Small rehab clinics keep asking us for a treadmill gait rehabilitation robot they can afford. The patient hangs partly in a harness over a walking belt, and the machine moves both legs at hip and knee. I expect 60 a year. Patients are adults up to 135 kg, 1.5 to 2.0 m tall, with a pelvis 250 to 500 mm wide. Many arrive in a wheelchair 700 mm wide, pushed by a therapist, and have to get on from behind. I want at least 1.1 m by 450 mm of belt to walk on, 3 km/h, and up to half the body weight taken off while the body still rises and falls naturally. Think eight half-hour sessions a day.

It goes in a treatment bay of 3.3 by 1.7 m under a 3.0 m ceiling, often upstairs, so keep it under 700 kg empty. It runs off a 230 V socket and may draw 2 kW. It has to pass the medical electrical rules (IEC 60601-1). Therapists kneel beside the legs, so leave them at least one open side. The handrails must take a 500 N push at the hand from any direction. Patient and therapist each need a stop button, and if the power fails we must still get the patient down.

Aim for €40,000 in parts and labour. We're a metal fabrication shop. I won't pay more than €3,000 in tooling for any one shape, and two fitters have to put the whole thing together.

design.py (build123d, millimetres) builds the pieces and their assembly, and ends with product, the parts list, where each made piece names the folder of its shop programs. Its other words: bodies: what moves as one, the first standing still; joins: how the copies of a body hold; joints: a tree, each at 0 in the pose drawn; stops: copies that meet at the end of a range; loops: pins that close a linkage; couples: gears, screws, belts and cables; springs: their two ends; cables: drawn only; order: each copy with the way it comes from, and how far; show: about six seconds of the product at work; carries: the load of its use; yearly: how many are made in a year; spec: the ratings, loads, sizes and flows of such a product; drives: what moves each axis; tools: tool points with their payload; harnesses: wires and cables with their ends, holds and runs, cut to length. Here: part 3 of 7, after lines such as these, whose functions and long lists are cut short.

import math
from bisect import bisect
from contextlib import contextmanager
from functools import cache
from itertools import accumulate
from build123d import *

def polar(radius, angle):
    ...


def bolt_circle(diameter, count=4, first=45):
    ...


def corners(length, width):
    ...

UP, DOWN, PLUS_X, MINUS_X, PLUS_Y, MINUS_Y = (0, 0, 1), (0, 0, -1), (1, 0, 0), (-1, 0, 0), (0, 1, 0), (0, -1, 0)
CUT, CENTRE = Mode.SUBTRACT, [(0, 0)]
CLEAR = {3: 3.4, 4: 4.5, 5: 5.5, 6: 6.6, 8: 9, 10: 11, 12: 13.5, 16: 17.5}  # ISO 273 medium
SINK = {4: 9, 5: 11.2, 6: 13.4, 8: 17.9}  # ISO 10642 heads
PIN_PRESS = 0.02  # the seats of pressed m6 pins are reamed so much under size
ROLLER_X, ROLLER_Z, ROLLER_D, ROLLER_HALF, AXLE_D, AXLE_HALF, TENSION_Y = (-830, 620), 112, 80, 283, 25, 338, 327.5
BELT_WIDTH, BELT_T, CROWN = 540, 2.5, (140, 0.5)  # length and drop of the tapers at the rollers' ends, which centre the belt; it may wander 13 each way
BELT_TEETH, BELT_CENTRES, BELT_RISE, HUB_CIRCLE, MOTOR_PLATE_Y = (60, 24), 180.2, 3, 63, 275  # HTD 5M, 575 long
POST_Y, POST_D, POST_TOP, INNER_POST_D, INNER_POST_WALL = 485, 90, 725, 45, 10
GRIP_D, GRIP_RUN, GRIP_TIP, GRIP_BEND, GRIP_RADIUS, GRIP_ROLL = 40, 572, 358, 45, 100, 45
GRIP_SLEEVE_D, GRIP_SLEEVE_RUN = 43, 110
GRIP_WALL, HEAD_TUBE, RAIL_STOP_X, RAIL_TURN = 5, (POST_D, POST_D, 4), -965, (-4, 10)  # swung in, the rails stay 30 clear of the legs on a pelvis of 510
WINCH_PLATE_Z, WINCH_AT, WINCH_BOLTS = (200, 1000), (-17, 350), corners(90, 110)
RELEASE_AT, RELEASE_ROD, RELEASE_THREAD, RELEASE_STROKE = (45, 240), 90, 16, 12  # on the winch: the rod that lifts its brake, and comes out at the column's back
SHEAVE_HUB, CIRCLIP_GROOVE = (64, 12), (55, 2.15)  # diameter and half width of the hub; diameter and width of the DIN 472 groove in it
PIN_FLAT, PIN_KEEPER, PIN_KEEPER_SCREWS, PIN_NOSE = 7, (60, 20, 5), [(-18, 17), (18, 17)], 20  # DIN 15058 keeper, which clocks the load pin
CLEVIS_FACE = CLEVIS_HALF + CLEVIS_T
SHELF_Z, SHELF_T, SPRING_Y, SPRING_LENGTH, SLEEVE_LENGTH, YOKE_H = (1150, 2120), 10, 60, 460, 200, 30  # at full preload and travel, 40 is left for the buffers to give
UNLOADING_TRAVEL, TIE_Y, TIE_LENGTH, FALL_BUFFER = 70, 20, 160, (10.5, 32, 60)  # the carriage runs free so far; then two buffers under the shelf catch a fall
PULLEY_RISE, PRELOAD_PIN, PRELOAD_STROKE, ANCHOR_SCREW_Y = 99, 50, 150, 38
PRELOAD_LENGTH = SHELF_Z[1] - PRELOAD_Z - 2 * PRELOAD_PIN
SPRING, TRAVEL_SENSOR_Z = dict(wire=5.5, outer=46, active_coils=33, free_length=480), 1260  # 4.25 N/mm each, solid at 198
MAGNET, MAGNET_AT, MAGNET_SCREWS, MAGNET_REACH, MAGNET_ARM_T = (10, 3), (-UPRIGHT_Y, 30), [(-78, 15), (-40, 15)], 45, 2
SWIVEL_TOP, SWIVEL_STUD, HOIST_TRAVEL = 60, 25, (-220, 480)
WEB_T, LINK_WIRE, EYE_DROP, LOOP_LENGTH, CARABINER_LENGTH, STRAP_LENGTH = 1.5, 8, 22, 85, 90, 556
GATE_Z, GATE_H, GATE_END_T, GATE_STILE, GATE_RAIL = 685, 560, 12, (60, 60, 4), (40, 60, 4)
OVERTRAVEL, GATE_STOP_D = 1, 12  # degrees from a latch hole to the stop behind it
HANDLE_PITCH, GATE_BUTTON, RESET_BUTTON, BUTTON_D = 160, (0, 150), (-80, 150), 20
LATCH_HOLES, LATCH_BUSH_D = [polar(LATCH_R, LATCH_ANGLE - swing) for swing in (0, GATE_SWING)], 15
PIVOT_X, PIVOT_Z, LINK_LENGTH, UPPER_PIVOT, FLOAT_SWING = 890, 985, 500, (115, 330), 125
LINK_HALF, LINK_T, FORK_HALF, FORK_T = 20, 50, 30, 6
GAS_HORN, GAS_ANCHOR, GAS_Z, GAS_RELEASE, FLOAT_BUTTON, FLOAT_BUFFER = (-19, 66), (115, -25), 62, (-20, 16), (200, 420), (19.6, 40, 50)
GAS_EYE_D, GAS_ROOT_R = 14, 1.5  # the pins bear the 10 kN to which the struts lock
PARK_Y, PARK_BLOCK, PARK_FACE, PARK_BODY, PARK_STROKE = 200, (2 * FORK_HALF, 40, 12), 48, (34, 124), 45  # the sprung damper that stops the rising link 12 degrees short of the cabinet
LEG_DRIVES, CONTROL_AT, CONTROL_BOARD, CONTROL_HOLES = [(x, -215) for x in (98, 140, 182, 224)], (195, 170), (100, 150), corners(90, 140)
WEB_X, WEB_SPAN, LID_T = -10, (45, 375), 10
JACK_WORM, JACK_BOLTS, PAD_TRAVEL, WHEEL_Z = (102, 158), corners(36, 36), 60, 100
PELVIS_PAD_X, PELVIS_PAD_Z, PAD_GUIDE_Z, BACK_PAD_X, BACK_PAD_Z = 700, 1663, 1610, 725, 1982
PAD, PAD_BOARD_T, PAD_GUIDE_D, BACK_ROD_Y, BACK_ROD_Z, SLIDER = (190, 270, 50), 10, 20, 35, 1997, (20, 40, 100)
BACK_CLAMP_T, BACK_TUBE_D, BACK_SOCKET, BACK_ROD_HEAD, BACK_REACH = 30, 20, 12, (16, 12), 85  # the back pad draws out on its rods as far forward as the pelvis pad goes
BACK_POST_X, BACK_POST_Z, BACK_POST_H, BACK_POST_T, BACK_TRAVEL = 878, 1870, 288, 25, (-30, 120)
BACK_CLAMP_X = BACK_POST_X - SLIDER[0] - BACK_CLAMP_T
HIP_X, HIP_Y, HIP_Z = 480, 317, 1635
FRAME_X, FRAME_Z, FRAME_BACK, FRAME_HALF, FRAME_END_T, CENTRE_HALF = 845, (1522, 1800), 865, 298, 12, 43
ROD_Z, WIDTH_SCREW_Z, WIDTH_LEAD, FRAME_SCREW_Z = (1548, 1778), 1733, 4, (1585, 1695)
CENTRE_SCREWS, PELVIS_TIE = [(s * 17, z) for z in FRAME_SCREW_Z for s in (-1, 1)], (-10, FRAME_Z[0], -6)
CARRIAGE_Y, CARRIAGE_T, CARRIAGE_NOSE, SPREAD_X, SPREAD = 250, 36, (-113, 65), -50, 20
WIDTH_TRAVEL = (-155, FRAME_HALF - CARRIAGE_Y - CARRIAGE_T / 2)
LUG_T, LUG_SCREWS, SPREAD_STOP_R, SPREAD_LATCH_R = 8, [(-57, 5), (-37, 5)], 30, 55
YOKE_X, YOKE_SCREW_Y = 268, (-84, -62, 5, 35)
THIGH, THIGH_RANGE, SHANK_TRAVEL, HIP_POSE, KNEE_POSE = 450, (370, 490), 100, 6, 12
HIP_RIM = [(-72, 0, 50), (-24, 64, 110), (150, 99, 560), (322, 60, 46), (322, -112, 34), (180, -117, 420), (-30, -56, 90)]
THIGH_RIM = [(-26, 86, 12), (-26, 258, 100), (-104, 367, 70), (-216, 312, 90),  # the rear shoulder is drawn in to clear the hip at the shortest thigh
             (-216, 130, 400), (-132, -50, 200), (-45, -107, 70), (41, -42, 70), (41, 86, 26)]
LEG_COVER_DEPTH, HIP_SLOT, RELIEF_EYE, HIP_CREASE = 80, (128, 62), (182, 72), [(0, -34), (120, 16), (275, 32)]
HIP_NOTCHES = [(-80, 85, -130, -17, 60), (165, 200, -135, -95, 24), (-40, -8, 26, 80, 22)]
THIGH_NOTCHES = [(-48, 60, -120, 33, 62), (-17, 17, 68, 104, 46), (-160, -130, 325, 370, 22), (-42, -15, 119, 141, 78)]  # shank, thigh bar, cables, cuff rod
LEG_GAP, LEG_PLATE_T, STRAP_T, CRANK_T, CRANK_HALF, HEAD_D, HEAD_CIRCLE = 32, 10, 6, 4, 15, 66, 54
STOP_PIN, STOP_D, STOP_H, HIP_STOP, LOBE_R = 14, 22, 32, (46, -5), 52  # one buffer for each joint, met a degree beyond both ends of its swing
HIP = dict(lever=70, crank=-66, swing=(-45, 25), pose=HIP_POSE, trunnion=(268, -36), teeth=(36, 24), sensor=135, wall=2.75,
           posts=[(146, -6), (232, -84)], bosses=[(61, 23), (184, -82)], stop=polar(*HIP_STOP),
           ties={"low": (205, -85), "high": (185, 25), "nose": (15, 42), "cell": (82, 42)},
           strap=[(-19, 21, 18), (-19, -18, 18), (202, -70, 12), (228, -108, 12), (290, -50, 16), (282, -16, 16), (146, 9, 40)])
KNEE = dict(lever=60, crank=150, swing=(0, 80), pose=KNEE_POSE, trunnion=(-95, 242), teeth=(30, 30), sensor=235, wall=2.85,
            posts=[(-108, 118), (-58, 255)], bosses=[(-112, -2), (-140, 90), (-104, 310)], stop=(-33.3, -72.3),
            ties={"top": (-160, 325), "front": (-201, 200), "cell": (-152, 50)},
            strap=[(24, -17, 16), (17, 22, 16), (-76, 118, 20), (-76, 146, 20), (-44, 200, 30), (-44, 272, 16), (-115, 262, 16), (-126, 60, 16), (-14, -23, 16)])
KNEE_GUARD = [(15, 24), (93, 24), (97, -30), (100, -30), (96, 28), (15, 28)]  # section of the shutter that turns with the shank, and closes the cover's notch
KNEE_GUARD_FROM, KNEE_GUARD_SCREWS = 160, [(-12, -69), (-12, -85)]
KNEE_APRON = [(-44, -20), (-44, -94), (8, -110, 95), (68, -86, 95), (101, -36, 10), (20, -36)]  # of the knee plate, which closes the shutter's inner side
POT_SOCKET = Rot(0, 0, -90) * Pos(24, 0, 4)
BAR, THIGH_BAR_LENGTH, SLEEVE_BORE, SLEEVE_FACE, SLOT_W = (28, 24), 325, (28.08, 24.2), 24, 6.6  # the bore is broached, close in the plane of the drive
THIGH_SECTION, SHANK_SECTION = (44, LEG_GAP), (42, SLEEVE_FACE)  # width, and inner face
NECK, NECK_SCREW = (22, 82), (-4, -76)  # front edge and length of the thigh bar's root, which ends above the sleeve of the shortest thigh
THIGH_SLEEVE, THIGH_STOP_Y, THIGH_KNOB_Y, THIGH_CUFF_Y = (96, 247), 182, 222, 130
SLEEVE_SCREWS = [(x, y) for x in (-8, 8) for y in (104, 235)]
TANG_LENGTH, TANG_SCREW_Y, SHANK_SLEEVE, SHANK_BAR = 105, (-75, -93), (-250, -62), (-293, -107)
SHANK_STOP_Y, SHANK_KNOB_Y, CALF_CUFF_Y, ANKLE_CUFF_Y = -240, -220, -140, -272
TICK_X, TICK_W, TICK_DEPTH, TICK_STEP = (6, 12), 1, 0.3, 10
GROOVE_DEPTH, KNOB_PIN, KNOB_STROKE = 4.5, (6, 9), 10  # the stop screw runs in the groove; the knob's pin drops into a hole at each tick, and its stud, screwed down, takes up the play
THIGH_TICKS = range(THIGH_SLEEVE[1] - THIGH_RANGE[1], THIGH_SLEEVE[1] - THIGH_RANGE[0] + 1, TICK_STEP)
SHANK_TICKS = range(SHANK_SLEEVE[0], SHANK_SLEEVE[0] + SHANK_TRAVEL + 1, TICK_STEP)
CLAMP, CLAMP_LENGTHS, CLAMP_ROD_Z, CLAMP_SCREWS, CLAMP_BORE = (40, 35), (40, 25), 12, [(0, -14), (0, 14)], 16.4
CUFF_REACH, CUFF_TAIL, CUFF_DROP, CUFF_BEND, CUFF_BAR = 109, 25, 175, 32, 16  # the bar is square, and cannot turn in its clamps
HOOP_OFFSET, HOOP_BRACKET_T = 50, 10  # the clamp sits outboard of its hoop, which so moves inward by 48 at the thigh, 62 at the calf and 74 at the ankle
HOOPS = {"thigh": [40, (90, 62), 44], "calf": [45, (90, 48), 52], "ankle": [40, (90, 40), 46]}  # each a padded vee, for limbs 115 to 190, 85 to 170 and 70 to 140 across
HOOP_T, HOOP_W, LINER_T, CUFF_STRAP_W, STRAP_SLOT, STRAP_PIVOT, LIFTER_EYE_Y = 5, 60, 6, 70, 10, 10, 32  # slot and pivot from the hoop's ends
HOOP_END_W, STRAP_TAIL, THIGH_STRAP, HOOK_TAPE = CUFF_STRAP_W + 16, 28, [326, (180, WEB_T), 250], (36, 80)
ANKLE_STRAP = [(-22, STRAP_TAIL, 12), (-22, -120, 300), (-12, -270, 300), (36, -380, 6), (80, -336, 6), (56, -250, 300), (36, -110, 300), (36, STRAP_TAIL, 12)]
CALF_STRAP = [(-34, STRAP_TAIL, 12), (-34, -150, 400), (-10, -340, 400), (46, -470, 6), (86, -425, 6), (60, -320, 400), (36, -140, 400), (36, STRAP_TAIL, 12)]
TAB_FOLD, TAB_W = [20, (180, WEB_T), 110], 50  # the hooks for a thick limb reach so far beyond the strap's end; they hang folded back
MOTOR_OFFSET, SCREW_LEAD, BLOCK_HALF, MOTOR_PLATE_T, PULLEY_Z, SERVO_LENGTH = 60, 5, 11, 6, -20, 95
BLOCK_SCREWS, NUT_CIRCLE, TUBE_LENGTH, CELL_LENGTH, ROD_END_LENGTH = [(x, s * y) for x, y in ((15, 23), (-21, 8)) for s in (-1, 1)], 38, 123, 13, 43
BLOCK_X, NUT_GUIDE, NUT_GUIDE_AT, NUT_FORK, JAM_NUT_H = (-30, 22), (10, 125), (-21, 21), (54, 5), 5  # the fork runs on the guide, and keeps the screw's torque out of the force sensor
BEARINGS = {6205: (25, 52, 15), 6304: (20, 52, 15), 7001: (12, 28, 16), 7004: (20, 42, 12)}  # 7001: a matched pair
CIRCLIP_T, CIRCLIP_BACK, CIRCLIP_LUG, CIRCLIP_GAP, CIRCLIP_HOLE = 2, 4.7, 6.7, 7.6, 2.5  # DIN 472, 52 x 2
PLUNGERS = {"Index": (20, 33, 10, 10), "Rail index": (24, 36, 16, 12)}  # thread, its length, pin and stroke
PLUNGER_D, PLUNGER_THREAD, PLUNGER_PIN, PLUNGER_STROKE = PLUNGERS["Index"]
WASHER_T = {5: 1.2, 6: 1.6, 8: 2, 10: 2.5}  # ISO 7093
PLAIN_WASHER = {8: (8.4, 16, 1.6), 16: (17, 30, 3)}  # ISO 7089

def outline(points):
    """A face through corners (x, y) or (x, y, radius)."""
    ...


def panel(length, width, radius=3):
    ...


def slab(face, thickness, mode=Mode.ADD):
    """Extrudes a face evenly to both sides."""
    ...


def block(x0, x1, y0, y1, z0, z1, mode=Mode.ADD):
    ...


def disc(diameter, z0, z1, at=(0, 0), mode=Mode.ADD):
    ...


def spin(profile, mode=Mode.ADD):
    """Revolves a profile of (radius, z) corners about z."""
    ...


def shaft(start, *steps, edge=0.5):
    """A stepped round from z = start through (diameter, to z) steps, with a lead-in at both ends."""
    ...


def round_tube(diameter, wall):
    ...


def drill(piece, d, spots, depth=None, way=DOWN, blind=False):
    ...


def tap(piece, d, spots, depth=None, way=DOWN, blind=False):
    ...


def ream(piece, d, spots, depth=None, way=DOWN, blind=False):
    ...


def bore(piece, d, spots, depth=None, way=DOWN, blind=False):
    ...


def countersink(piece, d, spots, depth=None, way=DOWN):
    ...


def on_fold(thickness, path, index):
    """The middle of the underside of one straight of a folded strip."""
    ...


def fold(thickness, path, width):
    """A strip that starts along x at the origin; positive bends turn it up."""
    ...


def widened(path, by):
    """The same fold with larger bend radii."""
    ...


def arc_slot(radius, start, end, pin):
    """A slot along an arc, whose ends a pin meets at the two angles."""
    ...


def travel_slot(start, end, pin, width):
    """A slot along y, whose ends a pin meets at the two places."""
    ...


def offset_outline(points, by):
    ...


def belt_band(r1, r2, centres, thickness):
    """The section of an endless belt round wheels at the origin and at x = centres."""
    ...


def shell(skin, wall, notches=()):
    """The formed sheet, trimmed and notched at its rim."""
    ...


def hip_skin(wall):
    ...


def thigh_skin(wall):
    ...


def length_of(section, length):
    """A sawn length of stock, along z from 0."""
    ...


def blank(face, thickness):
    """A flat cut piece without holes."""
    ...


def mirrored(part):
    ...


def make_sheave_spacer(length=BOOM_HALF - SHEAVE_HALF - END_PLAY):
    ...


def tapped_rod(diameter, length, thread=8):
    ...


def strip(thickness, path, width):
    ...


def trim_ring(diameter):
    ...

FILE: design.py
# ---------------------------------------------------------------- Pelvis frame and pads

def make_pelvis_plate():
    half, middle = FRAME_HALF + FRAME_END_T, sum(FRAME_Z) / 2
    with BuildPart() as plate:
        slab(Pos(0, middle) * panel(2 * half + 8, FRAME_Z[1] - FRAME_Z[0], 8), 10)
        for s in (-1, 1):
            slab(Pos(s * 175, middle) * panel(190, 150, 25), 10, CUT)
        drill(plate, CLEAR[8], CENTRE_SCREWS)
        drill(plate, 16, [(0, PELVIS_PAD_Z)])
        drill(plate, PAD_GUIDE_D + 2, [(0, PAD_GUIDE_Z)])
        drill(plate, CLEAR[6], [(s * (half - FRAME_END_T / 2), z) for z in FRAME_SCREW_Z for s in (-1, 1)])
    return plate.part


def make_centre_block():
    with BuildPart() as centre:
        slab(Pos(0, sum(FRAME_Z) / 2) * panel(2 * CENTRE_HALF, FRAME_Z[1] - FRAME_Z[0]), 40)
        drill(centre, CLEAR[8], CENTRE_SCREWS)
        drill(centre, 16, [(0, PELVIS_PAD_Z)])
        ream(centre, PAD_GUIDE_D, [(0, PAD_GUIDE_Z)])
        tap(centre, 4, [PELVIS_TIE], 9, PLUS_Y, blind=True)
        ream(centre, 20, [(CENTRE_HALF, z, 0) for z in ROD_Z], 2 * CENTRE_HALF, MINUS_X)
        drill(centre, 18, [(CENTRE_HALF, WIDTH_SCREW_Z, 0)], 2 * CENTRE_HALF, MINUS_X)
    return centre.part


def make_frame_end():
    back = FRAME_BACK - FRAME_X
    with BuildPart() as end:
        slab(outline([(-15, FRAME_Z[0], 12), (back, FRAME_Z[0]), (back, FRAME_Z[1]), (-15, FRAME_Z[1], 12)]), FRAME_END_T)
        drill(end, CLEAR[8], [(0, z) for z in ROD_Z])
        ream(end, 14, [(0, WIDTH_SCREW_Z)])
        tap(end, 6, [(back, z, 0) for z in FRAME_SCREW_Z], 12, MINUS_X, blind=True)
    return end.part


def make_hip_carriage():
    under, over = CARRIAGE_NOSE
    top, nose = FRAME_Z[1] - HIP_Z, SPREAD_X - 16
    with BuildPart() as carriage:
        slab(outline([(nose, under), (18, under, 3), (18, top, 10), (-24, top, 10), (-24, over, 8), (nose, over)]), CARRIAGE_T)
        ream(carriage, 25, [(0, z - HIP_Z) for z in (*ROD_Z, WIDTH_SCREW_Z)])
        ream(carriage, 10 - PIN_PRESS, [(SPREAD_X, over, 0)], 14, MINUS_Y, blind=True)
        ream(carriage, 10 - PIN_PRESS, [(SPREAD_X, under, 0), (SPREAD_X + SPREAD_STOP_R, under, 0)], 14, PLUS_Y, blind=True)
        drill(carriage, PLUNGER_PIN + 0.2, [(SPREAD_X + SPREAD_LATCH_R, under, 0)], PLUNGER_STROKE, PLUS_Y, blind=True)
        tap(carriage, 8, [(-24, ROD_Z[1] - HIP_Z, 0)], 13, PLUS_X)
    return carriage.part


def make_carriage_bush():
    length = CARRIAGE_Y + CARRIAGE_T / 2 + WIDTH_TRAVEL[0] - CENTRE_HALF
    with BuildPart() as bush:
        shaft(-length, (30, -CARRIAGE_T), (24.9, 0))  # a slip fit, bonded with retaining compound while it sits on its rod
        ream(bush, 20.03, CENTRE)
        drill(bush, 9, [(-12.5, 0, -CARRIAGE_T / 2)], 4, PLUS_X)
    return bush.part


def make_yoke_block():
    under, over = CARRIAGE_NOSE[0] - 2, CARRIAGE_NOSE[1] + 2
    with BuildPart() as yoke:
        block(-20, 20, -20, 20, under, over)
        for z, way in ((under, UP), (over, DOWN)):
            tap(yoke, 8, [(s * 10, 0, z) for s in (-1, 1)], 14, way, blind=True)
        tap(yoke, 6, [(0, -20, z) for z in YOKE_SCREW_Y], 18, PLUS_Y, blind=True)
    return yoke.part


def yoke_lug(latch):
    tail = [(0, -15), (SPREAD_LATCH_R + 18, -19, 14), (SPREAD_LATCH_R + 18, 17, 14), (30, 24, 20)] if latch else [(14, -15, 12), (14, 24, 18)]
    with BuildPart() as lug:
        slab(outline([(-67, 24, 3), (-67, -15, 3), *tail]), LUG_T)
        ream(lug, 14, CENTRE)
        drill(lug, CLEAR[8], LUG_SCREWS)
        if latch:
            slab(arc_slot(SPREAD_STOP_R, -OVERTRAVEL, SPREAD, 10), LUG_T, CUT)
            tap(lug, PLUNGER_D, [(SPREAD_LATCH_R, 0)])
    return lug.part


def make_yoke_lug():
    return yoke_lug(latch=False)


def make_latch_lug():
    return yoke_lug(latch=True)


def make_back_post():
    rod = BACK_ROD_Z - BACK_POST_Z
    with BuildPart() as post:
        slab(outline([(-20, 0), (20, 0), (20, BACK_POST_H, 6), (-20, BACK_POST_H, 6)]), BACK_POST_T)
        slab(travel_slot(rod + BACK_TRAVEL[0] - 10, rod + BACK_TRAVEL[1] + 10, 10, 10.2), BACK_POST_T, CUT)
    return post.part


def make_back_slider():
    length, height, width = SLIDER
    with BuildPart() as slider:
        block(-width / 2, width / 2, -height / 2, height / 2, -length, 0)
        ream(slider, 14.03, [(s * BACK_ROD_Y, 0) for s in (-1, 1)])
        tap(slider, 10, [(0, 10)])
        ream(slider, 10 - PIN_PRESS, [(0, -10)])
    return slider.part


def make_back_clamp():
    _, height, width = SLIDER
    rods = [(s * BACK_ROD_Y, 0, 0) for s in (-1, 1)]
    with BuildPart() as clamp:
        extrude(panel(width, height), BACK_CLAMP_T, dir=UP)
        bore(clamp, BACK_TUBE_D, rods, BACK_SOCKET, UP, blind=True)
        ream(clamp, 14.03, rods, way=UP)
        tap(clamp, 6, [(-width / 2, 0, (BACK_SOCKET + BACK_CLAMP_T) / 2)], 9, PLUS_X)
    return clamp.part


def make_back_tube():
    length = BACK_CLAMP_X + BACK_SOCKET - BACK_PAD_X
    with BuildPart() as tube:
        shaft(0, (BACK_TUBE_D + 0.05, length))
        drill(tube, BACK_ROD_HEAD[0] + 0.25, CENTRE, BACK_REACH + BACK_ROD_HEAD[1] + 1, blind=True)
        tap(tube, 6, [(0, 0, 0)], 15, UP)
    return tube.part


def make_back_rod():
    neck = BACK_CLAMP_X + BACK_SOCKET - BACK_REACH - BACK_POST_X
    with BuildPart() as rod:
        shaft(neck - BACK_ROD_HEAD[1], (BACK_ROD_HEAD[0], neck), (13.98, 0))
        tap(rod, 6, CENTRE, 14, blind=True)
    return rod.part


def make_pad_guide_rod():
    length = PIVOT_X + WEB_X + 5 + PAD_TRAVEL - PELVIS_PAD_X
    with BuildPart() as rod:
        shaft(0, (PAD_GUIDE_D + 4, FRAME_X - 20 - PELVIS_PAD_X), (PAD_GUIDE_D - 0.05, length))
        tap(rod, 8, CENTRE, 16, blind=True)
        tap(rod, 6, [(0, 0, 0)], 14, UP, blind=True)
    return rod.part


PELVIS_PAD_SCREWS = [(0, 0), (0, PAD_GUIDE_Z - PELVIS_PAD_Z)]
BACK_PAD_SCREWS = [(s * BACK_ROD_Y, BACK_ROD_Z - BACK_PAD_Z) for s in (-1, 1)]


def make_pad_board():
    with BuildPart() as board:
        slab(panel(*PAD[:2], 35), PAD_BOARD_T)
        countersink(board, 6, PELVIS_PAD_SCREWS + BACK_PAD_SCREWS)
    return board.part


def make_pad_cushion():
    with BuildPart() as cushion:  # self-skinning polyurethane foam
        extrude(panel(*PAD[:2], 35), PAD[2], taper=3)
        fillet(cushion.edges().group_by(Axis.Z)[-1], 22)
    return cushion.part


def make_hip_pad():
    with BuildPart() as pad:
        Cylinder(48, 20)
    return pad.part


# ---------------------------------------------------------------- Legs

def joint_holes(plate, joint):
    ream(plate, 20, CENTRE)
    ream(plate, 14, [joint["trunnion"]])
    for d, spots in ((8, [joint["stop"]]), (6, joint["posts"]), (5, joint["bosses"])):
        countersink(plate, d, [(*at, -LEG_PLATE_T / 2) for at in spots], way=UP)
    tap(plate, 3, bolt_circle(48, 2, joint["sensor"]))
    tap(plate, 4, list(joint["ties"].values()))


def make_left_hip_plate():
    with BuildPart() as plate:
        slab(offset_outline(HIP_RIM, HIP["wall"]), LEG_PLATE_T)
        slab(Pos(*HIP_SLOT) * panel(64, 30, 14), LEG_PLATE_T, CUT)  # cable way
        slab(outline([(20, -80), (66, -64, 6), (88, -104), (20, -104)]), LEG_PLATE_T, CUT)  # clears the shortest thigh, swung back
        joint_holes(plate, HIP)
        tap(plate, 6, [RELIEF_EYE])
        countersink(plate, 6, [(YOKE_X, y) for y in YOKE_SCREW_Y])
    return plate.part


def make_right_hip_plate():
    return mirrored(make_left_hip_plate())


def make_left_knee_plate():
    with BuildPart() as plate:
        slab(offset_outline(THIGH_RIM, KNEE["wall"]), LEG_PLATE_T)
        slab(outline([(-40, 60), (22, 60), (22, THIGH_SLEEVE[1], 3), (-40, THIGH_SLEEVE[1])]), LEG_PLATE_T)
        slab(outline(KNEE_APRON), LEG_PLATE_T)
        drill(plate, 11, [polar(-y, KNEE_POSE - 90) for y in TANG_SCREW_Y])  # ways in for the tang's inner screws
        joint_holes(plate, KNEE)
        countersink(plate, 6, [(*at, -LEG_PLATE_T / 2) for at in SLEEVE_SCREWS], way=UP)
    return plate.part


def make_right_knee_plate():
    return mirrored(make_left_knee_plate())


def outer_plate(joint):
    with BuildPart() as plate:
        slab(outline(joint["strap"]), STRAP_T)
        ream(plate, 20.03, CENTRE)
        ream(plate, 14, [joint["trunnion"]])
        drill(plate, CLEAR[6], joint["posts"])
        if joint is HIP:
            drill(plate, 8.2, [joint["stop"]])
    return plate.part


def make_hip_outer_plate():
    return outer_plate(HIP)


def make_knee_outer_plate():
    return outer_plate(KNEE)


def make_plate_post():
    return tapped_rod(14, 2 * LEG_GAP, 6)


def make_hip_stop():
    return tapped_rod(STOP_PIN, 2 * LEG_GAP)


def make_knee_stop():
    with BuildPart() as stud:
        spin([(0, 0), (14.5, 0), (15, 0.5), (15, 6), (STOP_PIN / 2, 6, 3), (STOP_PIN / 2, LEG_GAP + STOP_H / 2 - 0.5), (STOP_PIN / 2 - 0.5, LEG_GAP + STOP_H / 2), (0, LEG_GAP + STOP_H / 2)])
        tap(stud, 8, [(0, 0, 0)], 12, UP, blind=True)
    return stud.part


def make_joint_shaft():
    with BuildPart() as pin:
        shaft(-LEG_GAP - LEG_PLATE_T, (20.04, -LEG_GAP), (26, -BAR[1] / 2), (20, LEG_GAP + STRAP_T - 0.5))
        tap(pin, 8, CENTRE, 16, blind=True)
    return pin.part


def make_joint_spacer():
    return make_sheave_spacer(LEG_GAP - BAR[1] / 2)

def bar_with_head(piece, length, lobes=()):
    with BuildSketch() as shape:
        Circle(HEAD_D / 2)
        Rectangle(BAR[0], length, align=(Align.CENTER, Align.MAX))
        for lobe in lobes:
            add(outline(lobe))
        fillet([v for v in shape.vertices() if abs(math.hypot(v.X, v.Y) - HEAD_D / 2) < 0.01 and abs(v.Y) > 1], 10 if not lobes else 7.5)
        chamfer(shape.vertices().group_by(Axis.Y)[0], 1)
    slab(shape.face(), BAR[1])
    bore(piece, 41.98, CENTRE)  # 42 N7, seat of two 7004, back to back
    tap(piece, 5, bolt_circle(HEAD_CIRCLE))


def length_scale(ticks):
    """Read against the sleeve's end."""
    with BuildSketch(Plane.XY.offset(BAR[1] / 2)) as marks:
        for y in ticks:
            SlotCenterPoint((sum(TICK_X) / 2, y), (TICK_X[1], y), TICK_W)
    extrude(marks.sketch, TICK_DEPTH, dir=DOWN, mode=CUT)


THIGH_GROOVE = travel_slot(*(THIGH_STOP_Y - length for length in THIGH_RANGE), 6, SLOT_W)
SHANK_GROOVE = travel_slot(SHANK_STOP_Y, SHANK_STOP_Y + SHANK_TRAVEL, 6, SLOT_W)


def length_lock(bar, groove, first, travel):
    extrude(Pos(0, 0, BAR[1] / 2) * groove, GROOVE_DEPTH, dir=DOWN, mode=CUT)
    drill(bar, KNOB_PIN[0] + 0.1, [(0, first + y) for y in range(0, travel + 1, TICK_STEP)], KNOB_PIN[1] + 2, blind=True)


def stop_lobes():
    """Their flanks meet the hip's buffer over the bar's whole thickness; the lower one runs into the bar's neck."""
    beyond = math.degrees(math.asin(STOP_D / 2 / HIP_STOP[0])) + 1
    upper, lower = (HIP_STOP[1] - end + s * beyond for end, s in zip(HIP["swing"], (1, -1)))
    (front, end), side = NECK, BAR[0] / 2
    return [[(0, 0), (*polar(LOBE_R, upper), 3), (*polar(LOBE_R - 4, upper + 16), 8), polar(28, upper + 55)],
            [(0, 0), (-front, 0), (-front, -end, 2), (-side, -end - 6, 8), (-side, -end - 16), (side, -end - 16), (side, -50, 8), (*polar(LOBE_R, lower), 3)]]


def make_left_thigh_bar():
    with BuildPart() as bar:
        bar_with_head(bar, THIGH_BAR_LENGTH, stop_lobes())
        length_lock(bar, THIGH_GROOVE, THIGH_KNOB_Y - THIGH_RANGE[1], THIGH_RANGE[1] - THIGH_RANGE[0])
        length_scale(THIGH_TICKS)
        tap(bar, 4, [NECK_SCREW], 12, blind=True)
    return bar.part


def make_right_thigh_bar():
    return mirrored(make_left_thigh_bar())


def make_knee_knuckle():
    with BuildPart() as knuckle:
        bar_with_head(knuckle, TANG_LENGTH)
        tap(knuckle, 6, [(0, y) for y in TANG_SCREW_Y])
    return knuckle.part


def crank_plate(joint):
    with BuildPart() as crank:
        with BuildSketch():
            Circle(HEAD_D / 2)
            SlotCenterPoint(polar(joint["lever"] / 2, joint["crank"]), polar(joint["lever"], joint["crank"]), 2 * CRANK_HALF)
        extrude(amount=CRANK_T / 2, both=True)
        drill(crank, 36, CENTRE)
        drill(crank, 5.2, bolt_circle(HEAD_CIRCLE))
        ream(crank, 10.03, [polar(joint["lever"], joint["crank"])])
    return crank.part


def make_hip_crank():
    return crank_plate(HIP)


def make_knee_crank():
    return crank_plate(KNEE)


def sleeve_section(width, inner, bore=SLEEVE_BORE):
    """The extrusion that a bar slides in; y points inward."""
    return Pos(0, (inner - SLEEVE_FACE) / 2) * panel(width, inner + SLEEVE_FACE) - outline(corners(*bore))


def sleeve_holes(sleeve, stop, knob, cuff):
    for thread, places in ((6, [stop]), (12, [knob]), (5, [cuff + y for _, y in CLAMP_SCREWS])):
        tap(sleeve, thread, [(0, -SLEEVE_FACE, z) for z in places], SLEEVE_FACE - BAR[1] / 2, PLUS_Y)


def make_thigh_sleeve():
    with BuildPart() as sleeve:
        extrude(Pos(0, 0, THIGH_SLEEVE[0]) * sleeve_section(*THIGH_SECTION), THIGH_SLEEVE[1] - THIGH_SLEEVE[0], dir=UP)
        sleeve_holes(sleeve, THIGH_STOP_Y, THIGH_KNOB_Y, THIGH_CUFF_Y)
        tap(sleeve, 6, [(x, LEG_GAP, z) for x, z in SLEEVE_SCREWS], 20, MINUS_Y)
    return sleeve.part


def make_shank_sleeve():
    with BuildPart() as sleeve:
        extrude(Pos(0, 0, SHANK_SLEEVE[0]) * sleeve_section(*SHANK_SECTION), SHANK_SLEEVE[1] - SHANK_SLEEVE[0], dir=UP)
        sleeve_holes(sleeve, SHANK_STOP_Y, SHANK_KNOB_Y, CALF_CUFF_Y)
        for s in (-1, 1):
            tap(sleeve, 4, [(s * x, -SLEEVE_FACE, z) for x, z in KNEE_GUARD_SCREWS], 7, PLUS_Y, blind=True)
            drill(sleeve, 6.2, [(0, s * SLEEVE_FACE, z) for z in TANG_SCREW_Y], SLEEVE_FACE - BAR[1] / 2, (0, -s, 0))
    return sleeve.part


def make_shank_bar():
    with BuildPart() as bar:
        slab(Pos(0, sum(SHANK_BAR) / 2) * panel(BAR[0], SHANK_BAR[1] - SHANK_BAR[0], 2), BAR[1])
        length_lock(bar, SHANK_GROOVE, SHANK_KNOB_Y, SHANK_TRAVEL)
        length_scale(SHANK_TICKS)
        tap(bar, 5, [(0, ANKLE_CUFF_Y + y) for _, y in CLAMP_SCREWS])
    return bar.part


def make_left_hip_cover():
    with BuildPart() as cover:
        shell(hip_skin, HIP["wall"], HIP_NOTCHES)
    return cover.part


def make_right_hip_cover():
    return mirrored(make_left_hip_cover())


THIGH_WINDOW = Pos(-65, 134) * panel(22, 38, 8)


def make_left_thigh_cover():
    with BuildPart() as cover:
        shell(thigh_skin, KNEE["wall"], THIGH_NOTCHES)
        slab(Pos(0, 0, LEG_COVER_DEPTH) * THIGH_WINDOW, 10, CUT)
    return cover.part


def make_right_thigh_cover():
    return mirrored(make_left_thigh_cover())


def make_left_knee_guard():
    with BuildPart() as guard:
        revolve(Rot(0, 0, KNEE_GUARD_FROM) * (Plane.XZ * outline(KNEE_GUARD)), Axis.Z, 270 - KNEE_GUARD_FROM)
        block(-SHANK_SECTION[0] / 2 - 0.3, 0, -110, 0, -LEG_GAP, SLEEVE_FACE, CUT)
        block(-6, 0, -110, 0, -LEG_GAP, LEG_GAP, CUT)  # clear of the tang's screws
        countersink(guard, 4, KNEE_GUARD_SCREWS, 4)
    return guard.part


def make_right_knee_guard():
    return mirrored(make_left_knee_guard())


def make_cover_boss():
    with BuildPart() as boss:
        disc(12, -LEG_COVER_DEPTH, 0)
        tap(boss, 5, CENTRE, 16, blind=True)
    return boss.part


def make_joint_ring():
    return trim_ring(44)


def bar_clamp(length):
    width, height = CLAMP
    with BuildPart() as clamp:
        block(-length / 2, length / 2, -width / 2, width / 2, 0, height)
        drill(clamp, CUFF_BAR, [(length / 2, 0, CLAMP_ROD_Z)], length, MINUS_X)
        slab(Plane.YZ * Pos(0, CLAMP_ROD_Z) * outline(corners(CLAMP_BORE, CLAMP_BORE)), length, CUT)
        drill(clamp, CLEAR[5], CLAMP_SCREWS)
        tap(clamp, 8, CENTRE, height - CLAMP_ROD_Z - 6)
    return clamp.part


def make_cuff_clamp():
    return bar_clamp(CLAMP_LENGTHS[0])


def make_hoop_clamp():
    return bar_clamp(CLAMP_LENGTHS[1])


def make_cuff_rod():
    with BuildPart() as rod:
        with BuildLine(Plane.XZ) as path:
            FilletPolyline((-CUFF_TAIL, 0), (CUFF_REACH, 0), (CUFF_REACH, -CUFF_DROP), radius=CUFF_BEND)
        with BuildSketch(Plane.YZ.offset(-CUFF_TAIL)):
            Rectangle(CUFF_BAR, CUFF_BAR)
        sweep(path=path.wire())
        tap(rod, 6, [(CUFF_REACH, 0, -CUFF_DROP)], 12, UP, blind=True)
    return rod.part


def make_hoop_bracket():
    with BuildPart() as bracket:
        slab(Pos(HOOP_OFFSET / 2, 0) * panel(HOOP_OFFSET + CLAMP_LENGTHS[1], CLAMP[0] + 4), HOOP_BRACKET_T)
        tap(bracket, 5, CLAMP_SCREWS)
    return bracket.part


def hoop_end(path):
    """The hoop's wide far end, and the slot in it that the strap is turned back through."""
    slot = travel_slot(-CUFF_STRAP_W / 2, CUFF_STRAP_W / 2, 4, 6)
    return Pos(1, 0) * panel(path[2] - 2, HOOP_END_W, 6), Pos(path[2] / 2 - STRAP_SLOT, 0) * slot


def hoop_seat(path):
    return on_fold(HOOP_T, path, 2) * Pos((CLAMP_LENGTHS[1] - path[2]) / 2, 0)


def cuff_hoop(limb):
    path = HOOPS[limb]
    end, (wing, slot) = on_fold(HOOP_T, path, 2) * Pos(0, 0, HOOP_T / 2), hoop_end(path)
    on_seat = lambda spots: [tuple((hoop_seat(path) * Pos(*at)).position) for at in spots]
    with BuildPart() as hoop:
        fold(HOOP_T, path, HOOP_W)
        slab(end * wing, HOOP_T)
        slab(end * slot, HOOP_T, CUT)
        tap(hoop, 5, [(STRAP_PIVOT, 0, 0)], HOOP_T, UP)
        if limb == "ankle":  # eyes for the elastic foot lifters that a patient wears
            drill(hoop, 8, on_seat([(0, s * LIFTER_EYE_Y) for s in (-1, 1)]), HOOP_T, MINUS_X)
    return hoop.part


def make_thigh_hoop():
    return cuff_hoop("thigh")


def make_calf_hoop():
    return cuff_hoop("calf")


def make_ankle_hoop():
    return cuff_hoop("ankle")


def liner_fold(limb):
    first, bend, last = widened(HOOPS[limb], -LINER_T)
    return [first, bend, last - STRAP_SLOT - 4]


def make_thigh_liner():
    return strip(LINER_T, liner_fold("thigh"), HOOP_END_W)


def make_calf_liner():
    return strip(LINER_T, liner_fold("calf"), HOOP_END_W)


def eye_notches():
    """They leave the hoop's eyes open, and a foot lifter's hook lies in them, below the face of the padding."""
    x = (CLAMP_LENGTHS[1] - liner_fold("ankle")[2]) / 2
    return [Pos(x, 0) * travel_slot(s * LIFTER_EYE_Y, s * HOOP_END_W, 16, 16) for s in (-1, 1)]


def make_ankle_liner():
    with BuildPart() as liner:
        fold(LINER_T, liner_fold("ankle"), HOOP_END_W)
        for notch in eye_notches():
            slab(on_fold(LINER_T, liner_fold("ankle"), 2) * notch, 3 * LINER_T, CUT)
    return liner.part


def hanging_cuff_strap(points):
    """Loop-faced, and cut on a curve to lie on the tapering shank."""
    with BuildPart() as strap:
        slab(outline(points), WEB_T)
        drill(strap, CLEAR[5], CENTRE)
    return strap.part


def make_calf_strap():
    return hanging_cuff_strap(CALF_STRAP)


def make_ankle_strap():
    return hanging_cuff_strap(ANKLE_STRAP)


def make_thigh_strap():
    with BuildPart() as strap:
        fold(WEB_T, THIGH_STRAP, CUFF_STRAP_W)
        drill(strap, CLEAR[5], [(STRAP_TAIL, 0, WEB_T)], WEB_T)
    return strap.part


def make_hook_tape():
    return blank(panel(*HOOK_TAPE, 6), WEB_T)


def make_hook_tab():
    return strip(WEB_T, TAB_FOLD, TAB_W)


# ---------------------------------------------------------------- Leg actuator

def make_bearing_block():
    with BuildPart() as housing:
        slab(Pos(sum(BLOCK_X) / 2, 0) * panel(BLOCK_X[1] - BLOCK_X[0], 2 * LEG_GAP - 4), 2 * BLOCK_HALF)
        ream(housing, NUT_GUIDE[0] - PIN_PRESS, [(*NUT_GUIDE_AT, -BLOCK_HALF)], way=UP)
        drill(housing, 23, [(0, 0, -BLOCK_HALF)], way=UP)
        bore(housing, 28, [(0, 0, -BLOCK_HALF)], 16, UP, blind=True)  # seat of a 7001 pair
        tap(housing, 4, [(*at, -BLOCK_HALF) for at in BLOCK_SCREWS], 11, UP, blind=True)
        for s in (-1, 1):
            ream(housing, 10 - PIN_PRESS, [(0, s * (LEG_GAP - 2), 0)], 11, (0, -s, 0), blind=True)
    return housing.part


def make_servo_plate():
    with BuildPart() as plate:
        slab(Pos(MOTOR_OFFSET / 2, 0) * panel(MOTOR_OFFSET + 60, 60, 5), MOTOR_PLATE_T)
        drill(plate, 23, CENTRE)
        drill(plate, 51, [(MOTOR_OFFSET, 0)])  # 60 flange: pilot 50, four holes on 70, with play to tension the belt
        drill(plate, 5, [(MOTOR_OFFSET + x, y) for x, y in bolt_circle(70)])
        drill(plate, CLEAR[4], BLOCK_SCREWS)
    return plate.part


def make_nut_fork():
    (width, thickness), gap, reach = NUT_FORK, NUT_GUIDE[0] + 0.1, math.hypot(*NUT_GUIDE_AT)
    corner, half = width / math.sqrt(2), gap / 2
    jaw = [(corner - half, half, 0.5), (reach - half - 0.5, half, 4)]
    with BuildPart() as fork:
        slab(Rot(0, 0, 135) * outline([*jaw[::-1], (0, corner, 24), (-corner, 0, 24), (0, -corner, 24), *((x, -y, r) for x, y, r in jaw)]), thickness)
        bore(fork, 28.05, CENTRE)  # DIN 69051 nut
        drill(fork, CLEAR[5], bolt_circle(NUT_CIRCLE))
    return fork.part


def make_push_tube():
    with BuildPart() as tube:
        shaft(0, (48, 8), (32, 32), (22, TUBE_LENGTH))
        drill(tube, 17, [(0, 0, 0)], TUBE_LENGTH - 12, UP, blind=True)
        bore(tube, 28.05, [(0, 0, 0)], 28, UP, blind=True)  # DIN 69051 nut
        tap(tube, 10, CENTRE, 14)
        tap(tube, 5, [(*at, 0) for at in bolt_circle(NUT_CIRCLE)], 8, UP)
    return tube.part


def make_control_board():
    with BuildPart() as board:
        extrude(panel(*CONTROL_BOARD), 1.6, dir=UP)
        drill(board, 3.2, CONTROL_HOLES)
    return board.part


def make_unloading_spring():
    return length_of(round_tube(SPRING["outer"], SPRING["wire"]), SPRING_LENGTH)


# ---------------------------------------------------------------- Standard parts and bought units

CAP_HEAD = {3: (5.5, 2.5), 4: (7, 3), 5: (8.5, 4), 6: (10, 5), 8: (13, 6), 10: (16, 8), 12: (18, 10), 16: (24, 14)}  # ISO 4762: head, key
BUTTON_HEAD = {3: (5.7, 2), 4: (7.6, 2.5), 5: (9.5, 3), 6: (10.5, 4), 8: (14, 5), 10: (17.5, 6)}  # ISO 7380: head, key
THIN_NUT = {10: (16, JAM_NUT_H), 12: (18, 6), 20: (30, 10), 24: (36, 12)}  # ISO 4035: flats, height


def hexagon(across, z0, z1, mode=Mode.ADD):
    extrude(Pos(0, 0, z0) * outline(bolt_circle(across / math.cos(math.pi / 6), 6, 0)), z1 - z0, dir=UP, mode=mode)


def make_cap_screw(d, length):
    with BuildPart() as screw:
        shaft(-length, (d, 0), (CAP_HEAD[d][0], d))
        hexagon(CAP_HEAD[d][1], 0.45 * d, d, CUT)
    return screw.part


def make_button_screw(d, length):
    r, key = BUTTON_HEAD[d][0] / 2, BUTTON_HEAD[d][1]
    with BuildPart() as screw:
        spin([(0, -length), (d / 2 - 0.5, -length), (d / 2, 0.5 - length), (d / 2, 0), (r, 0), (r, 0.08 * d), (0.82 * r, 0.33 * d), (0.45 * r, 0.55 * d), (0, 0.55 * d)])
        hexagon(key, 0.22 * d, d, CUT)
    return screw.part


def make_countersunk_screw(d, length):
    r = SINK[d] / 2
    with BuildPart() as screw:
        spin([(0, -length), (d / 2 - 0.5, -length), (d / 2, 0.5 - length), (d / 2, d / 2 - r), (r, 0), (0, 0)])
        hexagon(BUTTON_HEAD[d][1], -0.44 * d, 0, CUT)
    return screw.part


def make_set_screw(d, length):
    with BuildPart() as screw:
        shaft(-length, (d, 0))
        hexagon(d / 2, -d / 2, 0, CUT)
    return screw.part


def make_dowel_pin(d, length):
    with BuildPart() as pin:
        shaft(0, (d, length))
    return pin.part


def make_standoff(d, length):
    with BuildPart() as standoff:
        hexagon(1.75 * d, 0, length)
        disc(d, -6, 0)
        disc(d, max(length - 9, 2), length, mode=CUT)
    return standoff.part


def make_lock_nut(d):
    across, height = {4: (7, 5), 10: (16, 11.4), 12: (18, 14.4)}[d]
    with BuildPart() as nut:
        hexagon(across, 0, 0.8 * d)
        disc(0.87 * across, 0, height)
        disc(d, 0, height, mode=CUT)
    return nut.part


def make_thin_nut(d):
    across, height = THIN_NUT[d]
    with BuildPart() as nut:
        hexagon(across, 0, height)
        disc(d, 0, height, mode=CUT)
    return nut.part


def ring(inside, outside, length):
    return length_of(round_tube(outside, (outside - inside) / 2), length)


def make_washer(d):
    return ring(*PLAIN_WASHER[d])


def make_large_washer(d):
    return ring(d + 0.4, 3 * d, WASHER_T[d])


def make_inner_ring(size):
    inside, outside, width = BEARINGS[size]
    return ring(inside, inside + 0.32 * (outside - inside), width)


def make_outer_ring(size):
    inside, outside, width = BEARINGS[size]
    return ring(inside + 0.32 * (outside - inside) + 0.1, outside, width)


def make_bore_circlip():
    r = CIRCLIP_GROOVE[0] / 2
    with BuildPart() as clip:
        with BuildSketch():
            add(round_tube(2 * r, CIRCLIP_BACK))
            with Locations((0, -r)):
                Rectangle(CIRCLIP_GAP + 4 * CIRCLIP_HOLE, 2 * CIRCLIP_LUG)
                Rectangle(CIRCLIP_GAP, r, mode=CUT)
            Circle(r, mode=Mode.INTERSECT)
        extrude(amount=CIRCLIP_T)
        for s in (-1, 1):
            disc(CIRCLIP_HOLE, 0, CIRCLIP_T, (s * (CIRCLIP_GAP / 2 + CIRCLIP_HOLE), CIRCLIP_LUG - CIRCLIP_HOLE - r), CUT)
    return clip.part


def flanged_bush(inside, outside, length, flange, thickness):
    with BuildPart() as bush:
        shaft(-length, (outside, 0), (flange, thickness), edge=0.3)
        disc(inside + 0.05, -length, thickness, mode=CUT)
    return bush.part


def make_small_bush():
    return flanged_bush(10, 14, 6, 20, 1.9)


def make_gate_bush():
    return flanged_bush(20, 25, 12, 32, 3)


def make_cable_bush():
    return flanged_bush(15, 20, 6, 26, 2)


def make_edge_bush():
    return flanged_bush(21, 25, 12, 29, 2)


def make_stop_socket():
    with BuildPart() as socket:
        shaft(-14, (20, 0), (25, 3), (12, 6))  # M12 A-coded, IEC 61076-2-101
    return socket.part


def panel_button(depth):
    with BuildPart() as button:
        shaft(-depth, (BUTTON_D, 0), (28, 4), (20, 7))
    return button.part


def make_reset_button():
    return panel_button(18)


def make_float_release_button():
    return panel_button(30)


def make_eye_bolt():
    with BuildPart() as bolt:
        shaft(-9, (6, 0), (14, 5))
        with Locations(Plane((0, 0, 13), z_dir=PLUS_X)):
            Torus(9.5, 2.5)
    return bolt.part


def make_link_bush():
    return flanged_bush(20, 25, 20, 32, 4.8)


def make_levelling_foot():
    with BuildPart() as foot:
        spin([(0, 0), (30, 0), (30, 8), (10, 16), (6, 16), (6, 66), (0, 66)])
        hexagon(19, 16, 24)
    return foot.part


def make_walking_belt():
    with BuildPart() as belt:
        slab(belt_band(ROLLER_D / 2, ROLLER_D / 2, ROLLER_X[1] - ROLLER_X[0], BELT_T), BELT_WIDTH)
    return belt.part


def tip_radius(teeth, pitch):
    return teeth * pitch / (2 * math.pi) - {3: 0.38, 5: 0.57}[pitch]


def toothed_rim(teeth, pitch, z0, z1, flanged=True):
    r = tip_radius(teeth, pitch)
    with BuildSketch(Plane.XY.offset(z0)) as rim:
        Circle(r)
        with PolarLocations(r - 0.1 * pitch, teeth):
            Circle(0.31 * pitch, mode=CUT)
    extrude(rim.sketch, z1 - z0, dir=UP)
    for z in (z0 - 1, z1) * flanged:
        disc(2 * r + 5, z, z + 1)


def make_roller_pulley():
    with BuildPart() as pulley:
        toothed_rim(BELT_TEETH[0], 5, 1, 27)
        disc(46, 0, 28, mode=CUT)
        for at in bolt_circle(HUB_CIRCLE):
            disc(CLEAR[5], 0, 28, at, CUT)
            disc(10, 20, 28, at, CUT)
    return pulley.part


def make_gearmotor_pulley():
    with BuildPart() as pulley:
        toothed_rim(BELT_TEETH[1], 5, 0, 28, flanged=False)
        disc(34, 28, 40)
        disc(19, 0, 40, mode=CUT)
        block(0, 12.3, -3, 3, 0, 40, CUT)
        tap(pulley, 5, [(-17, 0, 34)], 8, PLUS_X)
    return pulley.part


def make_roller_drive_belt():
    with BuildPart() as belt:
        slab(belt_band(*(tip_radius(teeth, 5) for teeth in BELT_TEETH), BELT_CENTRES, 1.6), 25)
    return belt.part


def leg_pulley(teeth, shaft_d):
    with BuildPart() as pulley:
        toothed_rim(teeth, 3, 8, 24)
        disc(24, 0, 7)
        disc(shaft_d, 0, 25, mode=CUT)
        tap(pulley, 4, [(12, 0, 3.5)], 8, MINUS_X)
    return pulley.part


def make_screw_pulley(teeth):
    return leg_pulley(teeth, 10)


def make_servo_pulley(teeth):
    return leg_pulley(teeth, 14)


def leg_belt(joint):
    with BuildPart() as belt:
        slab(belt_band(*(tip_radius(teeth, 3) for teeth in joint["teeth"]), MOTOR_OFFSET, 1.2), 15)
    return belt.part


def make_hip_belt():
    return leg_belt(HIP)


def make_knee_belt():
    return leg_belt(KNEE)


def servo_case(square, length, pilot, circle, thread, shaft_d):
    """Flange on z = 0, body above it."""
    with BuildPart() as case:
        extrude(panel(square, square, 5), 14, dir=UP)
        extrude(panel(square, square, 15), length - 22, dir=UP)
        disc(square - 6, length - 22, length)  # encoder cap
        disc(pilot, -3, 0)
        disc(shaft_d + 0.1, -3, length - 30, mode=CUT)
        tap(case, thread, [(*at, 0) for at in bolt_circle(circle)], 14, UP)
    return case.part


def make_leg_servo_with_encoder():
    with BuildPart() as case:
        add(servo_case(60, SERVO_LENGTH, 50, 70, 4, 14))
        block(-5.3, 5.3, -11.6, 11.6, SERVO_LENGTH - 9, SERVO_LENGTH, CUT)  # Mini-Fit 2x5 socket
    return case.part


def make_leg_servo_shaft():
    with BuildPart() as rotor:
        shaft(-30, (14, 64.9))
        block(6.5, 8, -5, 5, -30, -8, CUT)
    return rotor.part


def make_treadmill_gearmotor_with_encoder():
    return servo_case(80, 215, 70, 90, 6, 19)


def make_treadmill_gearmotor_shaft():
    with BuildPart() as rotor:
        shaft(-52, (19, 184.9))
        block(6, 12, -3, 3, -48, -14)  # DIN 6885 key 6 x 6
    return rotor.part


def make_ball_screw():
    with BuildPart() as screw:
        shaft(PULLEY_Z - 25, (10, PULLEY_Z), (12, 5), (16, 139))
        block(-6, -4.5, -5, 5, PULLEY_Z - 25, PULLEY_Z, CUT)
    return screw.part


def make_ball_nut():
    with BuildPart() as nut:
        shaft(-10, (48, 0), (28, 32))
        block(-24, 24, -20, 20, -10, 32, Mode.INTERSECT)
        disc(16.1, -10, 32, mode=CUT)
        drill(nut, CLEAR[5], [(*at, 0) for at in bolt_circle(NUT_CIRCLE)], 10)
    return nut.part


def make_nut_guide():
    return make_dowel_pin(*NUT_GUIDE)


def make_bearing_nut():
    with BuildPart() as nut:
        disc(17, 0, 1)
        hexagon(18, 1, 8)
        disc(12, 0, 8, mode=CUT)
    return nut.part


def make_force_sensor():
    with BuildPart() as cell:
        shaft(-12, (10, 0), (22, CELL_LENGTH), (10, CELL_LENGTH + JAM_NUT_H + 14))
        block(7.5, 11, -3.4, 3.4, CELL_LENGTH / 2 - 2.4, CELL_LENGTH / 2 + 2.4, CUT)  # JST GH socket
    return cell.part


def make_rod_end():
    with BuildPart() as eye:
        disc(15, -ROD_END_LENGTH, -12)
        hexagon(17, -ROD_END_LENGTH, 6 - ROD_END_LENGTH)
        for radius, width, mode in ((13, 10.5, Mode.ADD), (7, 13.9, Mode.ADD), (5.025, 14, CUT)):
            Cylinder(radius, width, rotation=(90, 0, 0), mode=mode)
        disc(10, -ROD_END_LENGTH, 20 - ROD_END_LENGTH, mode=CUT)
    return eye.part


def make_rod_end_spacer():
    return ring(10.2, 14, 5)


def make_stop_buffer():
    return ring(STOP_PIN - 0.4, STOP_D, STOP_H)


def make_joint_potentiometer():
    with BuildPart() as case:
        extrude(panel(56, 12, 5), 3, dir=UP)
        disc(41, 0, 12)
        slab(POT_SOCKET * Pos(-4, 0) * panel(8, 9, 1), 8)
        slab(POT_SOCKET * panel(7, 5.6, 0.5), 4.8, CUT)  # JST GH socket
        disc(35.9, 0, 12, mode=CUT)
        drill(case, CLEAR[3], [(*at, 3) for at in bolt_circle(48, 2, 0)], 3)
    return case.part


def make_potentiometer_rotor():
    return ring(27.5, 35.8, 18)


def make_star_knob_stud():
    with BuildPart() as stud:
        shaft(-16, (12, 0), (18, 8), edge=0.8)
        disc(KNOB_PIN[0] + 0.04, -16, 8, mode=CUT)
    return stud.part


def make_star_knob():
    with BuildPart() as knob:
        shaft(-16 - KNOB_PIN[1], (KNOB_PIN[0], 8), (32, 20), edge=0.8)
        for at in bolt_circle(40, 6, 0):
            disc(12, 8, 20, at, CUT)
    return knob.part


def make_clamp_lever(d, stud):
    reach, hub = {6: (45, 14), 8: (63, 18), 10: (92, 24)}[d]
    with BuildPart() as lever:
        shaft(-stud, (d, 0), (0.72 * hub, 5), (hub, 1.4 * hub))
        slab(Plane.XZ * outline([(0, 0.6 * hub), (0.4 * reach, 1.3 * hub, reach), (reach, 1.65 * hub, 2), (reach, 2.1 * hub, 2), (0.5 * reach, 1.85 * hub, reach), (0, 1.3 * hub)]), 0.6 * hub)
    return lever.part


def make_index_plunger(kind="Index"):
    d, length, pin, _ = PLUNGERS[kind]
    with BuildPart() as body:
        disc(d, 0, length)
        hexagon(d + 2, length, length + 10)
        disc(pin + 0.04, 0, length + 10, mode=CUT)
    return body.part


def make_rail_index_plunger():
    return make_index_plunger("Rail index")


def make_index_pin(kind="Index"):
    _, length, d, stroke = PLUNGERS[kind]
    with BuildPart() as pin:
        shaft(-stroke, (d, length + 10), (20, length + 20), edge=0.8)
        with Locations((0, 0, length + 27)):
            Sphere(16.5)
    return pin.part


def make_rail_index_pin():
    return make_index_pin("Rail index")


def make_latch_bush():
    return ring(PLUNGER_PIN + 0.04, LATCH_BUSH_D + 0.03, GATE_END_T)


def make_handwheel():
    with BuildPart() as wheel:
        with Locations((0, 0, 26)):
            Torus(43, 7)
        disc(26, 0, 31)
        block(-42, 42, -10, 10, 22, 29)
        block(15, 40, -6, 6, 29, 37)  # folded handle
        disc(10, 0, 24, mode=CUT)
        tap(wheel, 5, [(13, 0, 9)], 9, MINUS_X)
    return wheel.part


def make_width_screw():
    end = FRAME_HALF + 44
    with BuildPart() as screw:
        shaft(-FRAME_HALF - 8, (10, 2.6 - FRAME_HALF), (16, FRAME_HALF - 2.6), (10, end))
        block(4.5, 6, -5, 5, end - 20, end, CUT)
    return screw.part


def make_left_width_nut():
    return ring(16.1, 25.06, CARRIAGE_T - 4)


def make_right_width_nut():
    return make_left_width_nut()


def make_pad_jack():
    with BuildPart() as case:
        block(-25, 25, -25, 42, -20, FORK_HALF)
        disc(10.1, -10, FORK_HALF, mode=CUT)
        disc(25.9, -10, 10, mode=CUT)
        drill(case, 14.1, [(25, 20, 0)], 50, MINUS_X)
        tap(case, 5, JACK_BOLTS, 10)
    return case.part


def make_pad_jack_worm():
    with BuildPart() as worm:
        shaft(-9.9, (25.8, 9.9), (10, WHEEL_Z + 20))
        block(4.5, 6, -5, 5, WHEEL_Z, WHEEL_Z + 20, CUT)
    return worm.part


def make_pad_jack_screw():
    with BuildPart() as screw:
        shaft(0, (14, 352))
        tap(screw, 6, [(0, 0, 0)], 14, UP)
    return screw.part


def make_gas_spring_tube():
    with BuildPart() as tube:
        slab(outline([(-12.5, -12.5, 12), (26, -12.5), (26, 12.5), (-12.5, 12.5, 12)]), 12)
        with Locations(Plane.YZ.offset(140)):
            Cylinder(14, 230)
        drill(tube, 14.1, [(255, 0, 0)], 200, MINUS_X)
        disc(GAS_EYE_D + 0.1, -6, 6, mode=CUT)
    return tube.part


def make_gas_spring_rod():
    with BuildPart() as rod:
        slab(outline([(-26, -12.5), (12.5, -12.5, 12), (12.5, 12.5, 12), (-26, 12.5)]), 12)
        block(-26, -14, 0, GAS_RELEASE[1], -6, 6)  # release head
        with Locations(Plane.YZ.offset(-125)):
            Cylinder(7, 200)
        disc(GAS_EYE_D + 0.1, -6, 6, mode=CUT)
    return rod.part


def make_parking_damper():
    with BuildPart() as body:
        shaft(PARK_BODY[0], (20, PARK_BODY[1]))
        disc(10.1, PARK_BODY[0], PARK_BODY[1] - 6, mode=CUT)
    return body.part


def make_parking_damper_rod():
    with BuildPart() as rod:
        shaft(LINK_HALF, (16, LINK_HALF + 10), (10, PARK_BODY[1] - 10), edge=2)
    return rod.part


def make_float_buffer():
    return ring(*FLOAT_BUFFER)


def make_winch_gearmotor_with_encoder():
    with BuildPart() as case:
        extrude(panel(120, 140, 12), 90, dir=UP)
        with Locations(Plane((RELEASE_AT[0], 175, 45), z_dir=PLUS_Y)):
            Cylinder(40, 230)
        disc(25.1, 10, 90, mode=CUT)
        disc(8.1, 0, 40, RELEASE_AT, CUT)
        disc(14.1, 36 - RELEASE_STROKE, 40, RELEASE_AT, CUT)
        tap(case, 8, [(*at, 0) for at in WINCH_BOLTS], 16, UP)
    return case.part


def make_winch_shaft():
    with BuildPart() as output:
        shaft(10.1, (25, 92), (32, 105), (25, 164))
        block(8, 15.5, -4, 4, 110, 160)
        tap(output, 10, CENTRE, 20)
    return output.part


def make_winch_release_rod():
    with BuildPart() as rod:
        shaft(-RELEASE_ROD, (8, 36), (14, 40))
    return rod.part


def make_lowering_knob():
    with BuildPart() as knob:  # DIN 319
        with Locations((0, 0, 17)):
            Sphere(20)
        split(bisect_by=Plane.XY)
        disc(8, 0, RELEASE_THREAD, mode=CUT)
    return knob.part


def make_fall_buffer():
    return ring(*FALL_BUFFER)


def make_preload_actuator_with_encoder():
    with BuildPart() as case:
        slab(Plane.XZ * panel(25.5, 2 * (PRELOAD_PIN - YOKE_H), 9), 30)
        shaft(0, (25, 24), (60, 150), (40, PRELOAD_LENGTH - 30))
        disc(25.1, 100, PRELOAD_LENGTH, mode=CUT)
        drill(case, 10, [(13, 0, 0)], 26, MINUS_X)
    return case.part


def make_preload_actuator_rod():
    with BuildPart() as rod:
        shaft(100, (25, PRELOAD_LENGTH))
        slab(Pos(0, 0, PRELOAD_LENGTH) * (Plane.XZ * panel(25.5, 2 * (PRELOAD_PIN - YOKE_H), 9)), 30)
        drill(rod, 10, [(13, 0, PRELOAD_LENGTH)], 26, MINUS_X)
    return rod.part


def make_travel_magnet():
    with BuildPart() as magnet:
        shaft(0, MAGNET, edge=0.2)
    return magnet.part


def make_rope_load_pin():
    with BuildPart() as pin:
        shaft(-CLEVIS_FACE - 2, (20, CLEVIS_FACE + PIN_NOSE), edge=1)
        block(-10, 10, PIN_FLAT, 10, CLEVIS_FACE, CLEVIS_FACE + PIN_KEEPER[2] + 0.3, CUT)
    return pin.part


def make_spring_balancer():
    with BuildPart() as case:
        extrude(panel(160, 24, 8), 3, dir=UP)
        shaft(0, (120, 45), edge=3)
        drill(case, CLEAR[4], [(s * 72, 0, 3) for s in (-1, 1)], 3)
    return case.part


def make_horn_pulley():
    with BuildPart() as pulley:
        shaft(0, (10, 3), (40, 13), (10, 14))
        with Locations((0, 0, 8)):
            Torus(20, 3.6, mode=CUT)
        disc(6.1, 0, 14, mode=CUT)
    return pulley.part


def make_swivel_stud():
    with BuildPart() as stud:
        shaft(-SWIVEL_STUD, (12, 0), (24, 26))
        disc(14.1, 6, 26, mode=CUT)
        disc(19.1, 6, 14.1, mode=CUT)
    return stud.part


def make_swivel_socket():
    with BuildPart() as socket:
        shaft(6.1, (19, 14), (14, 26.1), (20, 36), (13, SWIVEL_TOP))
    return socket.part


def wire_link(width, height):
    """A link of round wire that hangs down from y = 0."""
    path = (Pos(0, -height / 2) * panel(width, height, 6)).outer_wire()
    sweep(Plane(path @ 0, z_dir=path % 0) * Face(Wire.make_circle(LINK_WIRE / 2)), path)


def make_webbing_eye():
    with BuildPart() as eye:
        wire_link(40, EYE_DROP - 6)
        for radius, start, end in ((7, 1, 6), (4, 6, 13.5)):
            with Locations(Plane((0, (start + end) / 2, 0), z_dir=PLUS_Y)):
                Cylinder(radius, end - start)
    return eye.part


def make_carabiner():
    with BuildPart() as link:
        wire_link(52, CARABINER_LENGTH)
        with Locations(Plane((26, -40, 0), z_dir=PLUS_Y)):
            Cylinder(7.5, 28)  # screw gate
    return link.part


def make_buckle():
    with BuildPart() as buckle:
        extrude(Pos(0, 0, -4) * panel(46, 66, 8), 12, dir=UP)
        block(-19.5, 19.5, -34, 34, 0.02 - WEB_T, -0.02, CUT)  # the jaws
        block(-19.5, 19.5, -6, 6, -1, 12, CUT)  # the tail comes out over the cam
        for s in (-1, 1):
            block(s * 22, s * 26, -10, 14, 0, 6)
            block(-19, 19, s * 24, s * 28, 3, 12, CUT)
    return buckle.part

def make_strap_adjuster():
    with BuildPart() as adjuster:
        extrude(Pos(0, 0, -WEB_T - 1.5) * panel(54, 30, 6), 6, dir=UP)
        block(-19.5, 19.5, -16, 16, 0.02 - WEB_T, -0.02, CUT)
        for s in (-1, 1):
            block(-19.5, 19.5, s * 3, s * 9, -4, 4, CUT)
    return adjuster.part


def tube_plug(outside, inside):
    with BuildPart() as plug:
        spin([(0, -14), (inside / 2 - 1, -14), (inside / 2 + 0.04, -12), (inside / 2 + 0.04, 0), (outside / 2, 0), (outside / 2, 8, 6), (0, 8)])
    return plug.part


def make_grip_plug():
    return tube_plug(GRIP_SLEEVE_D, GRIP_D - 2 * GRIP_WALL)


def make_post_plug():
    return tube_plug(56, INNER_POST_D - 2 * INNER_POST_WALL)


def make_spring_pin():
    return ring(5, 8, 80)


def make_gate_handle():
    with BuildPart() as handle:
        with BuildLine(Plane.XZ) as path:
            FilletPolyline(*((s * HANDLE_PITCH / 2, z) for s, z in ((-1, 0), (-1, 62), (1, 62), (1, 0))), radius=50)
        with BuildSketch():
            with Locations((-HANDLE_PITCH / 2, 0)):
                Circle(11)
        sweep(path=path.wire())
        tap(handle, 6, [(s * HANDLE_PITCH / 2, 0, 0) for s in (-1, 1)], 13, UP)
    return handle.part
